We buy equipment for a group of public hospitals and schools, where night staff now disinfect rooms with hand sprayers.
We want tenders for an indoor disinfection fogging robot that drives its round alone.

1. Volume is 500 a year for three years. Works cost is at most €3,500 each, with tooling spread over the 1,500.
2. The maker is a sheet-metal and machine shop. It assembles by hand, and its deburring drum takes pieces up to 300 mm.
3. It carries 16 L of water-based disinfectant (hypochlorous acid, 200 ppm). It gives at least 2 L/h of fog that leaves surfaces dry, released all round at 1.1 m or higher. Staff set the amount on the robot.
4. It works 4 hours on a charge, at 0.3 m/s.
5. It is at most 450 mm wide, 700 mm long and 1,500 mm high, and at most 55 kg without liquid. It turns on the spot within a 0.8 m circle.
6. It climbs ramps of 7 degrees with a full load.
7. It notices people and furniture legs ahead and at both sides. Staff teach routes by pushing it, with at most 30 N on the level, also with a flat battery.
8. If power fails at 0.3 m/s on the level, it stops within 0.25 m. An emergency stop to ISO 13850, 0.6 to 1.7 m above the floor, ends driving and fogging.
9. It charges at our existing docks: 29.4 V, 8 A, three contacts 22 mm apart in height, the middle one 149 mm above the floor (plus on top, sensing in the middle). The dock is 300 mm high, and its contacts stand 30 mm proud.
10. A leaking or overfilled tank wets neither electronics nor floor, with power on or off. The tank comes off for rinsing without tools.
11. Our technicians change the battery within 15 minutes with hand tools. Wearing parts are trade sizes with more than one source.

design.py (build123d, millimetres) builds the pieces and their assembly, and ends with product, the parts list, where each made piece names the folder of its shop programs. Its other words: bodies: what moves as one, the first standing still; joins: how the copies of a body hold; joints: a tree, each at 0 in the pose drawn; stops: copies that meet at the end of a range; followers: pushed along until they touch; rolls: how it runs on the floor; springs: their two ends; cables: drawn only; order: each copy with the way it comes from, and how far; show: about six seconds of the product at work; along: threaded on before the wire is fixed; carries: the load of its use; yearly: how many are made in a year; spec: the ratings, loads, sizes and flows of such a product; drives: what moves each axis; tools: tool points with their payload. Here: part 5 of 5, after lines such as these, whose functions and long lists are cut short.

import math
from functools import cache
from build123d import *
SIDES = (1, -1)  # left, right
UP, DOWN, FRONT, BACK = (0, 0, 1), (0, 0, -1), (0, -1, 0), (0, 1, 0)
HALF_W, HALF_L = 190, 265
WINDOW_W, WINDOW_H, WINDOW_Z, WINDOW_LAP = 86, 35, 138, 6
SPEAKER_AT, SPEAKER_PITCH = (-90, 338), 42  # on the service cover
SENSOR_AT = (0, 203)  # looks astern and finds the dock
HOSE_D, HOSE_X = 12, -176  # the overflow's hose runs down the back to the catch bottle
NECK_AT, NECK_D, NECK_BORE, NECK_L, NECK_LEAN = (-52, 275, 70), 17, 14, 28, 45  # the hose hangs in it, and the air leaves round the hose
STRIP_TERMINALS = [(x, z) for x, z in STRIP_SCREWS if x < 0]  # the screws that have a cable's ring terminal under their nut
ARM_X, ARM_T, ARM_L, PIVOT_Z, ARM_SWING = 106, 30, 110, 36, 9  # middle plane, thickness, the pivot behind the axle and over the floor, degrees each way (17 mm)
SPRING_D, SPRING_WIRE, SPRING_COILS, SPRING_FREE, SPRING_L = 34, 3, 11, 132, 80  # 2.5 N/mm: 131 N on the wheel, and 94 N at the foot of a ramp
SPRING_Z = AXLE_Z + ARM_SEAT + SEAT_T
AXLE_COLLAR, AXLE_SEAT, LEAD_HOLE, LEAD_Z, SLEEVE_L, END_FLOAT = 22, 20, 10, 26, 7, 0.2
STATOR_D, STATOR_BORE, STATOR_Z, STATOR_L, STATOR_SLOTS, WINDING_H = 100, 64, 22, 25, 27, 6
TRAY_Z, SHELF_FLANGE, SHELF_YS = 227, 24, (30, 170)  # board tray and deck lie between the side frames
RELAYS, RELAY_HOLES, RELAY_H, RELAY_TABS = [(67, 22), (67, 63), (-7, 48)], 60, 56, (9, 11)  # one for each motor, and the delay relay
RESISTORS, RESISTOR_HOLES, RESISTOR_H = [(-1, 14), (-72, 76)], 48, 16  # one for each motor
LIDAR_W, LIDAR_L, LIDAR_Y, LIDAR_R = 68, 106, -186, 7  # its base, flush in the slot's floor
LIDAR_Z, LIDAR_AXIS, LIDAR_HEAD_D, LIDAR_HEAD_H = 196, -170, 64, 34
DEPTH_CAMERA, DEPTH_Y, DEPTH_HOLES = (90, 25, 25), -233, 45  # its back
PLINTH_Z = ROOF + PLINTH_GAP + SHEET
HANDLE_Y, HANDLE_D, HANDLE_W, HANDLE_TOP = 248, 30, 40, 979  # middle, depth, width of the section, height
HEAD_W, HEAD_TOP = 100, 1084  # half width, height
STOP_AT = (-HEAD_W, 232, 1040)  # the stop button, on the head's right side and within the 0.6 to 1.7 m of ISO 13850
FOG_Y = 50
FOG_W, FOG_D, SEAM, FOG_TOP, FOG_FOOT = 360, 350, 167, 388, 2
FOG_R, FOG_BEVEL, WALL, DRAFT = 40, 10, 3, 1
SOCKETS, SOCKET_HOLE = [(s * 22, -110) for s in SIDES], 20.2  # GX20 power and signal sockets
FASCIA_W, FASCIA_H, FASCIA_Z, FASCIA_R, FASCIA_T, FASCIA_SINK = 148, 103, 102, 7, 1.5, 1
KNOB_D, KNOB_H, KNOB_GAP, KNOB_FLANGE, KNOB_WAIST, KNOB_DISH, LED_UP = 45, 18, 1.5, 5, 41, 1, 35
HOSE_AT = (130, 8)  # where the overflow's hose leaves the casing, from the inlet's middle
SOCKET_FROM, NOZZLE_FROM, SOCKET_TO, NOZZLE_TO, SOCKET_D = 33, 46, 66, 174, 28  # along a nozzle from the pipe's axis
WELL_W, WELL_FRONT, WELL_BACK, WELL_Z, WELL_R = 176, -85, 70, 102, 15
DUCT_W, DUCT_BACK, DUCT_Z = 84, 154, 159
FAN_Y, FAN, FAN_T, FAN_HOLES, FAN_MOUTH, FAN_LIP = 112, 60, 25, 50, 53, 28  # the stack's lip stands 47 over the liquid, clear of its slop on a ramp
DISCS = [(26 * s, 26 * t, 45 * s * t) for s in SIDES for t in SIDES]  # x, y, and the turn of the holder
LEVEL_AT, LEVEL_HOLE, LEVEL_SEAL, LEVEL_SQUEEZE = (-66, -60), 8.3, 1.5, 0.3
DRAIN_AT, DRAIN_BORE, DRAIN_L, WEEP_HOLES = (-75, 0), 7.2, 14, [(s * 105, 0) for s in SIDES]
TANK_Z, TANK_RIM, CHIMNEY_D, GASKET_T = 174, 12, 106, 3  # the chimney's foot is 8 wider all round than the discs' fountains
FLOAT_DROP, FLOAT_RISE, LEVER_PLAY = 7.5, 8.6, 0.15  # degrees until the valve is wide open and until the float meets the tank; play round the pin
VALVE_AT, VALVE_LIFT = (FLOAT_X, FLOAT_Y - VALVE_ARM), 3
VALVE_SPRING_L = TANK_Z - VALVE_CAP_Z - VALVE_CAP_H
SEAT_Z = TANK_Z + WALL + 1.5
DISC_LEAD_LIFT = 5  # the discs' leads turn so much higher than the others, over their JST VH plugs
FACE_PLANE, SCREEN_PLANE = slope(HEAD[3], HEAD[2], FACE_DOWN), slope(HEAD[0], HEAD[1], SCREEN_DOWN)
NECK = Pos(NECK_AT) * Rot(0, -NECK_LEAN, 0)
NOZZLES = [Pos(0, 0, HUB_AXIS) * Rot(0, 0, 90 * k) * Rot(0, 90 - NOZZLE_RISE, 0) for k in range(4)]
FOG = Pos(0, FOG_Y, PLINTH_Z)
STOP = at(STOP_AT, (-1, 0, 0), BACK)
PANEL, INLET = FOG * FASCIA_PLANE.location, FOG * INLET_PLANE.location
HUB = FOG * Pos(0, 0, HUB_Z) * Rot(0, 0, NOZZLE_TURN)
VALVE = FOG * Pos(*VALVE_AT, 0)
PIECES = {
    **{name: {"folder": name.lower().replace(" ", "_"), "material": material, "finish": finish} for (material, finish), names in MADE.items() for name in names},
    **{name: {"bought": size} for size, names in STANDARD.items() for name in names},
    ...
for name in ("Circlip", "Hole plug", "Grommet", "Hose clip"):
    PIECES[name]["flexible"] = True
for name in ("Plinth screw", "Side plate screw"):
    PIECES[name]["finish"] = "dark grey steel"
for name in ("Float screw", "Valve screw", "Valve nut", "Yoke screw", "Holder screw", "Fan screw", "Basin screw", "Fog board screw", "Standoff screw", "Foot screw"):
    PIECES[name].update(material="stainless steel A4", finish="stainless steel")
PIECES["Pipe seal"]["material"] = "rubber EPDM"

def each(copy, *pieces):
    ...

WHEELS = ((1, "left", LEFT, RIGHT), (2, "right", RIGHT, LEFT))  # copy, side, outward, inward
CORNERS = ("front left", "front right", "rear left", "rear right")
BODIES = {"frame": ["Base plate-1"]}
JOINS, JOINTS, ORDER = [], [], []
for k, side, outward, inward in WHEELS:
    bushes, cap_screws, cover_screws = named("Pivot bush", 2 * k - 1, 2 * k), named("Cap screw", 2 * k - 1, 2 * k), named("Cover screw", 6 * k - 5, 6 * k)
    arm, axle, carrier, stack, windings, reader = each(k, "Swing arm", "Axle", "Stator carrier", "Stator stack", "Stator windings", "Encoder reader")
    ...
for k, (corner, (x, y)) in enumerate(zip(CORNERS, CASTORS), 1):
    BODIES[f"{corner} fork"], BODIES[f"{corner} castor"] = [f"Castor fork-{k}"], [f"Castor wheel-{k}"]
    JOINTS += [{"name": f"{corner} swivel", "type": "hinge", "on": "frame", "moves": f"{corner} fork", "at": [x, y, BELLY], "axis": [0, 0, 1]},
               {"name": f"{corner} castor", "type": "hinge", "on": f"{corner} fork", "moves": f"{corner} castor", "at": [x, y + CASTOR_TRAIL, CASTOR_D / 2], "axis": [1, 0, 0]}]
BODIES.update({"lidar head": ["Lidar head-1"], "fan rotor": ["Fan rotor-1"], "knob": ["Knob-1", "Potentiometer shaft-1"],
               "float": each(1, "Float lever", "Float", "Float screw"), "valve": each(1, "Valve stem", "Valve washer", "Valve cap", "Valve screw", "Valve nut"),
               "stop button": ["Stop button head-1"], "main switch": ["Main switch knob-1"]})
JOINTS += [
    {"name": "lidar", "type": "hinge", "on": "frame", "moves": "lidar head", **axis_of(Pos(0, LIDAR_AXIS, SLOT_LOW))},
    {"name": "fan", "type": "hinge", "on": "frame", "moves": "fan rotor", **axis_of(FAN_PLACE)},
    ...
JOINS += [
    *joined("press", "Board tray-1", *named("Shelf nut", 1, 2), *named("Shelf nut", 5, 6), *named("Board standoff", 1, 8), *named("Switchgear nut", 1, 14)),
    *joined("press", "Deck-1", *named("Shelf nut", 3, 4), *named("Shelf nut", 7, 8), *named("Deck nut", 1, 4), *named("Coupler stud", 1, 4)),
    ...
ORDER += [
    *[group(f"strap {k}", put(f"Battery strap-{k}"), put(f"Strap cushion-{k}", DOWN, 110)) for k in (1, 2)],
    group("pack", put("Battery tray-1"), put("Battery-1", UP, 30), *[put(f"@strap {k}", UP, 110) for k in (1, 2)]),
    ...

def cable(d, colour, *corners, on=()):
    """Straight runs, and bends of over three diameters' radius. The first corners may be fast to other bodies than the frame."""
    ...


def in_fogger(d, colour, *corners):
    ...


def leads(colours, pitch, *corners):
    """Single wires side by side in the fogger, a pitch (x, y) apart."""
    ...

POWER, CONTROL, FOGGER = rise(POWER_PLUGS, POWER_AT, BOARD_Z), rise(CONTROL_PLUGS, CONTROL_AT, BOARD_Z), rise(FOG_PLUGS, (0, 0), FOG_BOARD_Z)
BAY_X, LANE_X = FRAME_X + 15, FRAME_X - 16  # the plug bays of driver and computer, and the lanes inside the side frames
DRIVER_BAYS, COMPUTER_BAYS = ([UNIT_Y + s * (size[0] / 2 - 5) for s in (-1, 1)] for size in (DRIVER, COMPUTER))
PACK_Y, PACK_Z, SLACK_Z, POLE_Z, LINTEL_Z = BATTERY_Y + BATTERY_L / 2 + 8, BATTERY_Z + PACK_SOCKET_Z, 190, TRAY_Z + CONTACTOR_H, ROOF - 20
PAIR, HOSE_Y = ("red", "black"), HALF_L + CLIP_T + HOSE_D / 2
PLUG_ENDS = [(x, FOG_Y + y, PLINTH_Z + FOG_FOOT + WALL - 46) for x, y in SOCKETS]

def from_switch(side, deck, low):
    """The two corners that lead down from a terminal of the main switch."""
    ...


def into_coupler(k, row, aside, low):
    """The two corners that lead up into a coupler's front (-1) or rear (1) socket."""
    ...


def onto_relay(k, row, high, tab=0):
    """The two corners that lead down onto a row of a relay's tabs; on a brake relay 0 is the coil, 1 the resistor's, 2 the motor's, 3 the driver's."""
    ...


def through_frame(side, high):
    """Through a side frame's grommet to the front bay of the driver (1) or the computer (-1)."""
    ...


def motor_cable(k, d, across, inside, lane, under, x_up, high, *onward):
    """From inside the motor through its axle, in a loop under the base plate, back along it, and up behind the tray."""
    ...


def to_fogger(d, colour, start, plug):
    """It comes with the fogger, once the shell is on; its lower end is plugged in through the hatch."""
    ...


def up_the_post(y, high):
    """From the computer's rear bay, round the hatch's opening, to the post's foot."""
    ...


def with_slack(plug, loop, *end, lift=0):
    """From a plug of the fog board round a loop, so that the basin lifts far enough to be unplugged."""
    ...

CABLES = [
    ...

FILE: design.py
    cable(6.5, "black", *onto_relay(3, 2, 306)[::-1], *into_coupler(1, -1, 0, 306)),
    cable(6.5, "black", *from_switch(-1, 1, 284), *into_coupler(1, 1, 0, 284)),
    *[cable(4, "black", *onto_relay(3, 1, 297, -s)[::-1], (x - 12 * s, y - 5, 297), (x - 12 * s, y - 5, TRAY_Z + RESISTOR_H)) for s, (x, y) in zip(SIDES, RESISTORS)],
    cable(3, "grey", *onto_relay(3, 0, 322, -1)[::-1], *through_frame(1, 322)),
    cable(3.5, "grey", *POWER("stop", LINTEL_Z), (3, HANDLE_Y, LINTEL_Z), (3, HANDLE_Y, HANDLE_TOP + 14), (3, STOP_AT[1], HANDLE_TOP + 40), (3, *STOP_AT[1:]), (STOP * Pos(0, 0, -47)).position),
    *[cable(2.5, colour, *POWER("dock", 266, 4 * k), (4 * k + 12, 244, 266), (4 * k + 12, 244, z), (x, 244, z), (x, HALF_L - 7, z))
      for k, (x, z), colour in zip((-1, 0, 1), STRIP_TERMINALS, ("red", "yellow", "black"))],
    cable(3, "grey", (SPEAKER_AT[0], HALF_L - 32, SPEAKER_AT[1]), (SPEAKER_AT[0], 216, SPEAKER_AT[1]), (SPEAKER_AT[0], 216, 280), (5 - BAY_X, 216, 280), (5 - BAY_X, 216, 335),
          (5 - BAY_X, COMPUTER_BAYS[1], 335)),
    cable(3.5, "grey", *POWER("control", 262), *CONTROL("power", 262)[::-1]),
    cable(4, "grey", *POWER("computer", 300), *through_frame(-1, 300)),
    to_fogger(7, "black", POWER("fog", 314), PLUG_ENDS[0]),
    to_fogger(5, "grey", CONTROL("fog", 331), PLUG_ENDS[1]),
    cable(3.5, "grey", *CONTROL("driver", 303), (LANE_X, 100, 303), *through_frame(1, 303)),
    cable(3.5, "grey", *CONTROL("computer", 325), (-LANE_X, 90, 325), *through_frame(-1, 325)),
    cable(3.5, "black", (4 - BAY_X, COMPUTER_BAYS[0], 258), (4 - BAY_X, 10, 258), (4 - BAY_X, 10, LIDAR_Z + 10), (4 - BAY_X, LIDAR_Y, LIDAR_Z + 10), (4 - LIDAR_W / 2, LIDAR_Y, LIDAR_Z + 10)),
    cable(3.5, "black", (-BAY_X - 3, COMPUTER_BAYS[0], 268), (-BAY_X - 3, 0, 268), (-BAY_X - 3, 0, 196), (-BAY_X - 3, DEPTH_Y - 2, 196), (-BAY_X - 3, DEPTH_Y - 2, WINDOW_Z),
          (-80, DEPTH_Y - 2, WINDOW_Z), (-60, DEPTH_Y - 12, WINDOW_Z), (-DEPTH_CAMERA[0] / 2, DEPTH_Y - 12, WINDOW_Z)),
    cable(3, "black", (-BAY_X, COMPUTER_BAYS[1], 270), (-BAY_X, 233, 270), (-BAY_X, 233, SENSOR_AT[1]), (SENSOR_AT[0], 233, SENSOR_AT[1]), (SENSOR_AT[0], HALF_L - 20, SENSOR_AT[1])),
    cable(4.5, "black", *up_the_post(2.5, 288), (-2, HANDLE_Y + 2.5, HANDLE_TOP + 13), SCREEN_PLANE.origin),
    cable(3.5, "black", *up_the_post(-2.5, 300), (-2, HANDLE_Y - 2.5, HEAD_TOP)),

    *[cable(4, "black", *onto_relay(k, 3, high)[::-1], *through_frame(1, high)) for k, high in ((1, 297), (2, 328))],
    *[motor_cable(k, 4, -1.5, [(-1.5, -STATOR_BORE / 2, LEAD_Z + 1)], lane, under, 103, high, (103, RELAYS[k - 1][1] + 45, high), *onto_relay(k, 2, high))
      for k, lane, under, high in ((1, 212, 132, 310), (2, 218, 126, 316))],
    *[motor_cable(k, 2.5, 2, [(x, y, LEAD_Z + 1) for x, y in ((6, 24), (21, 24), (21, -21), (2, -21))], lane, under, BAY_X, high, (BAY_X, DRIVER_BAYS[1], high))
      for k, lane, under, high in ((1, 222, 138, 272), (2, 228, 144, 282))],
    *[in_fogger(d, "black", (*socket, FOG_FOOT + WALL + 13.5), (*socket, 82), *FOGGER(name, 82)[::-1]) for socket, name, d in zip(SOCKETS, ("power", "signal"), (5, 4))],
    *leads(("red", "yellow", "black"), (2.5, 0), *FOGGER("knob", FASCIA_Z - 16), (0, 8 - FOG_D / 2, FASCIA_Z - 16)),
    *leads(PAIR, (2.5, 0), *FOGGER("lamp", 76), (-42, -125, 76), (-42, -125, FASCIA_Z + LED_UP), (0, -150, FASCIA_Z + LED_UP), (0, 8.6 - FOG_D / 2, FASCIA_Z + LED_UP)),
    *with_slack("level", -140, (*LEVEL_AT, WELL_Z + LEVEL_SEAL - LEVEL_SQUEEZE - 12)),
    *with_slack("fan", 150, (56, 82, DUCT_Z - 15), (44, FAN_Y, DUCT_Z - 15), (FAN / 2, FAN_Y, DUCT_Z - 15)),
    *[lead for k, n in enumerate((0, 1, 3, 2), 1) for lead in with_slack(f"disc {k}", 140, (*DISCS[n][:2], WELL_Z - WALL - 2.8), lift=DISC_LEAD_LIFT)],
    cable(HOSE_D, "white", *[FOG.position + Vector(corner) for corner in ((*DRAIN_AT, WELL_Z - WALL - DRAIN_L), (*DRAIN_AT, 44), (-HOSE_AT[0], 50, 42))],
          (-HOSE_AT[0], HOSE_Y, PLINTH_Z + 39.5), (HOSE_X, HOSE_Y, 385),
          (HOSE_X, HOSE_Y, NECK_AT[2] + (NECK_AT[0] - HOSE_X) / math.tan(math.radians(NECK_LEAN))), (NECK * Pos(0, 0, 10)).position),
]

product = {
    "name": "Disinfection fogging robot",
    "yearly": 500,
    "pieces": PIECES,
    "bodies": BODIES,
    "joins": JOINS,
    "joints": JOINTS,
    "stops": [{"joint": f"{side} suspension", "at": angle, "between": [f"Swing arm-{k}", f"Buffer-{buffer}"]}
              for k, side, *_ in WHEELS for angle, buffer in ((ARM_SWING, 2 * k - 1), (-ARM_SWING, 2 * k))]
             + [{"joint": "valve", "at": 0, "between": ["Valve washer-1", "Tank floor-1"]}, {"joint": "valve", "at": VALVE_LIFT, "between": ["Valve cap-1", "Tank floor-1"]}],
    "followers": [{"joint": "valve", "between": ["Valve screw-1", "Float lever-1"], "toward": -1}],
    "springs": [{"copy": f"Wheel spring-{k}", "from": [f"{side} arm", [outward[0] * ARM_X, 0, SPRING_Z]], "to": ["frame", [outward[0] * ARM_X, 0, SPRING_Z + SPRING_L]]}
                for k, side, outward, _ in WHEELS]
               + [{"copy": "Valve spring-1", "from": ["valve", list((VALVE * Pos(0, 0, TANK_Z - VALVE_SPRING_L)).position)], "to": ["frame", list((VALVE * Pos(0, 0, TANK_Z)).position)]}],
    # Direct drive: 66 kg on a ramp of 8 degrees ask 3.6 N m of each wheel, and 4.8 N m while it speeds up at 0.5 m/s2;
    # the tyres climb it at a friction of 0.38, and the front castors keep 62 N (25 N with the tank empty)
    # The motors have no friction brake. On their resistors they drag with 109 N s/m: 112 N at most, under the 119 N that lift the empty robot's rear castors,
    # and a stop takes 0.12 m from 0.3 m/s and 0.5 m from 1 m/s. Shorted, they drag with 435 N s/m: ramps are driven at 0.25 m/s, and left on one without power
    # the robot creeps at 0.18 m/s. With the main switch at FREEWHEEL it is pushed with 15 N, also when the battery is flat
    "drives": [{"joint": f"{side} wheel", "by": each(k, "Stator stack", "Magnet ring"), "rated": 4, "peak": 10, "speed": 840, "brake": False} for k, side, *_ in WHEELS]
              + [{"joint": "lidar", "by": ["Lidar base-1", "Lidar head-1"], "rated": 0.01, "peak": 0.03, "speed": 3600, "brake": False},
                 {"joint": "fan", "by": ["Fan frame-1", "Fan rotor-1"], "rated": 0.003, "peak": 0.006, "speed": 27000, "brake": False}],
    "rolls": {"along": list(FRONT), "wheels": [[f"{side} wheel", f"Tyre-{k}"] for k, side, *_ in WHEELS]
                                              + [[f"{corner} castor", f"Castor wheel-{k}"] for k, corner in enumerate(CORNERS, 1)]},
    "tools": [{"on": "Tank floor-1", "at": [0, FOG_Y, PLINTH_Z + (TANK_Z + FOG_TOP) / 2], "payload_kg": 16}],
    "carries": [{"on": ["Tank floor-1"], "newtons": 160}],
    "cables": CABLES,
    "order": ORDER,
    "show": [{"move": {"fog knob": 120, "lidar": 720, "fan": 720}, "seconds": 1},
             {"move": {"roll": 500, "lidar": 2520, "fan": 2880, "float": FLOAT_DROP}, "seconds": 2.5},
             {"move": {"left suspension": ARM_SWING / 2, "right suspension": ARM_SWING / 2, "lidar": 2880, "fan": 3600}, "seconds": 0.5},
             {"move": {"left suspension": 0, "right suspension": 0, "float": 0, "lidar": 3600, "fan": 4320, **{f"{corner} swivel": 180 for corner in CORNERS}}, "seconds": 1},
             {"move": {"roll": 200, "lidar": 4680, "fan": 5760, "fog knob": 0}, "seconds": 1.5}],
    "spec": {"grams": 48000, "volts": 25.9, "watts": 190, "run_hours": 4,
             "flows": [{"of": "air", "bar": 0.001, "in": list((INLET * Pos(0, 0, -2 * WALL)).position), "out": list((HUB * NOZZLES[0] * Pos(0, 0, NOZZLE_TO - 5)).position), "bore": 15},
                       {"of": "water", "bar": 0.02, "in": list((VALVE * Pos(0, 0, SEAT_Z + 15)).position), "out": list((VALVE * Pos(-12, 0, TANK_Z - 8)).position),
                        "open": {"float": FLOAT_DROP}, "shut": {"float": 0}, "bore": 2}]},
}
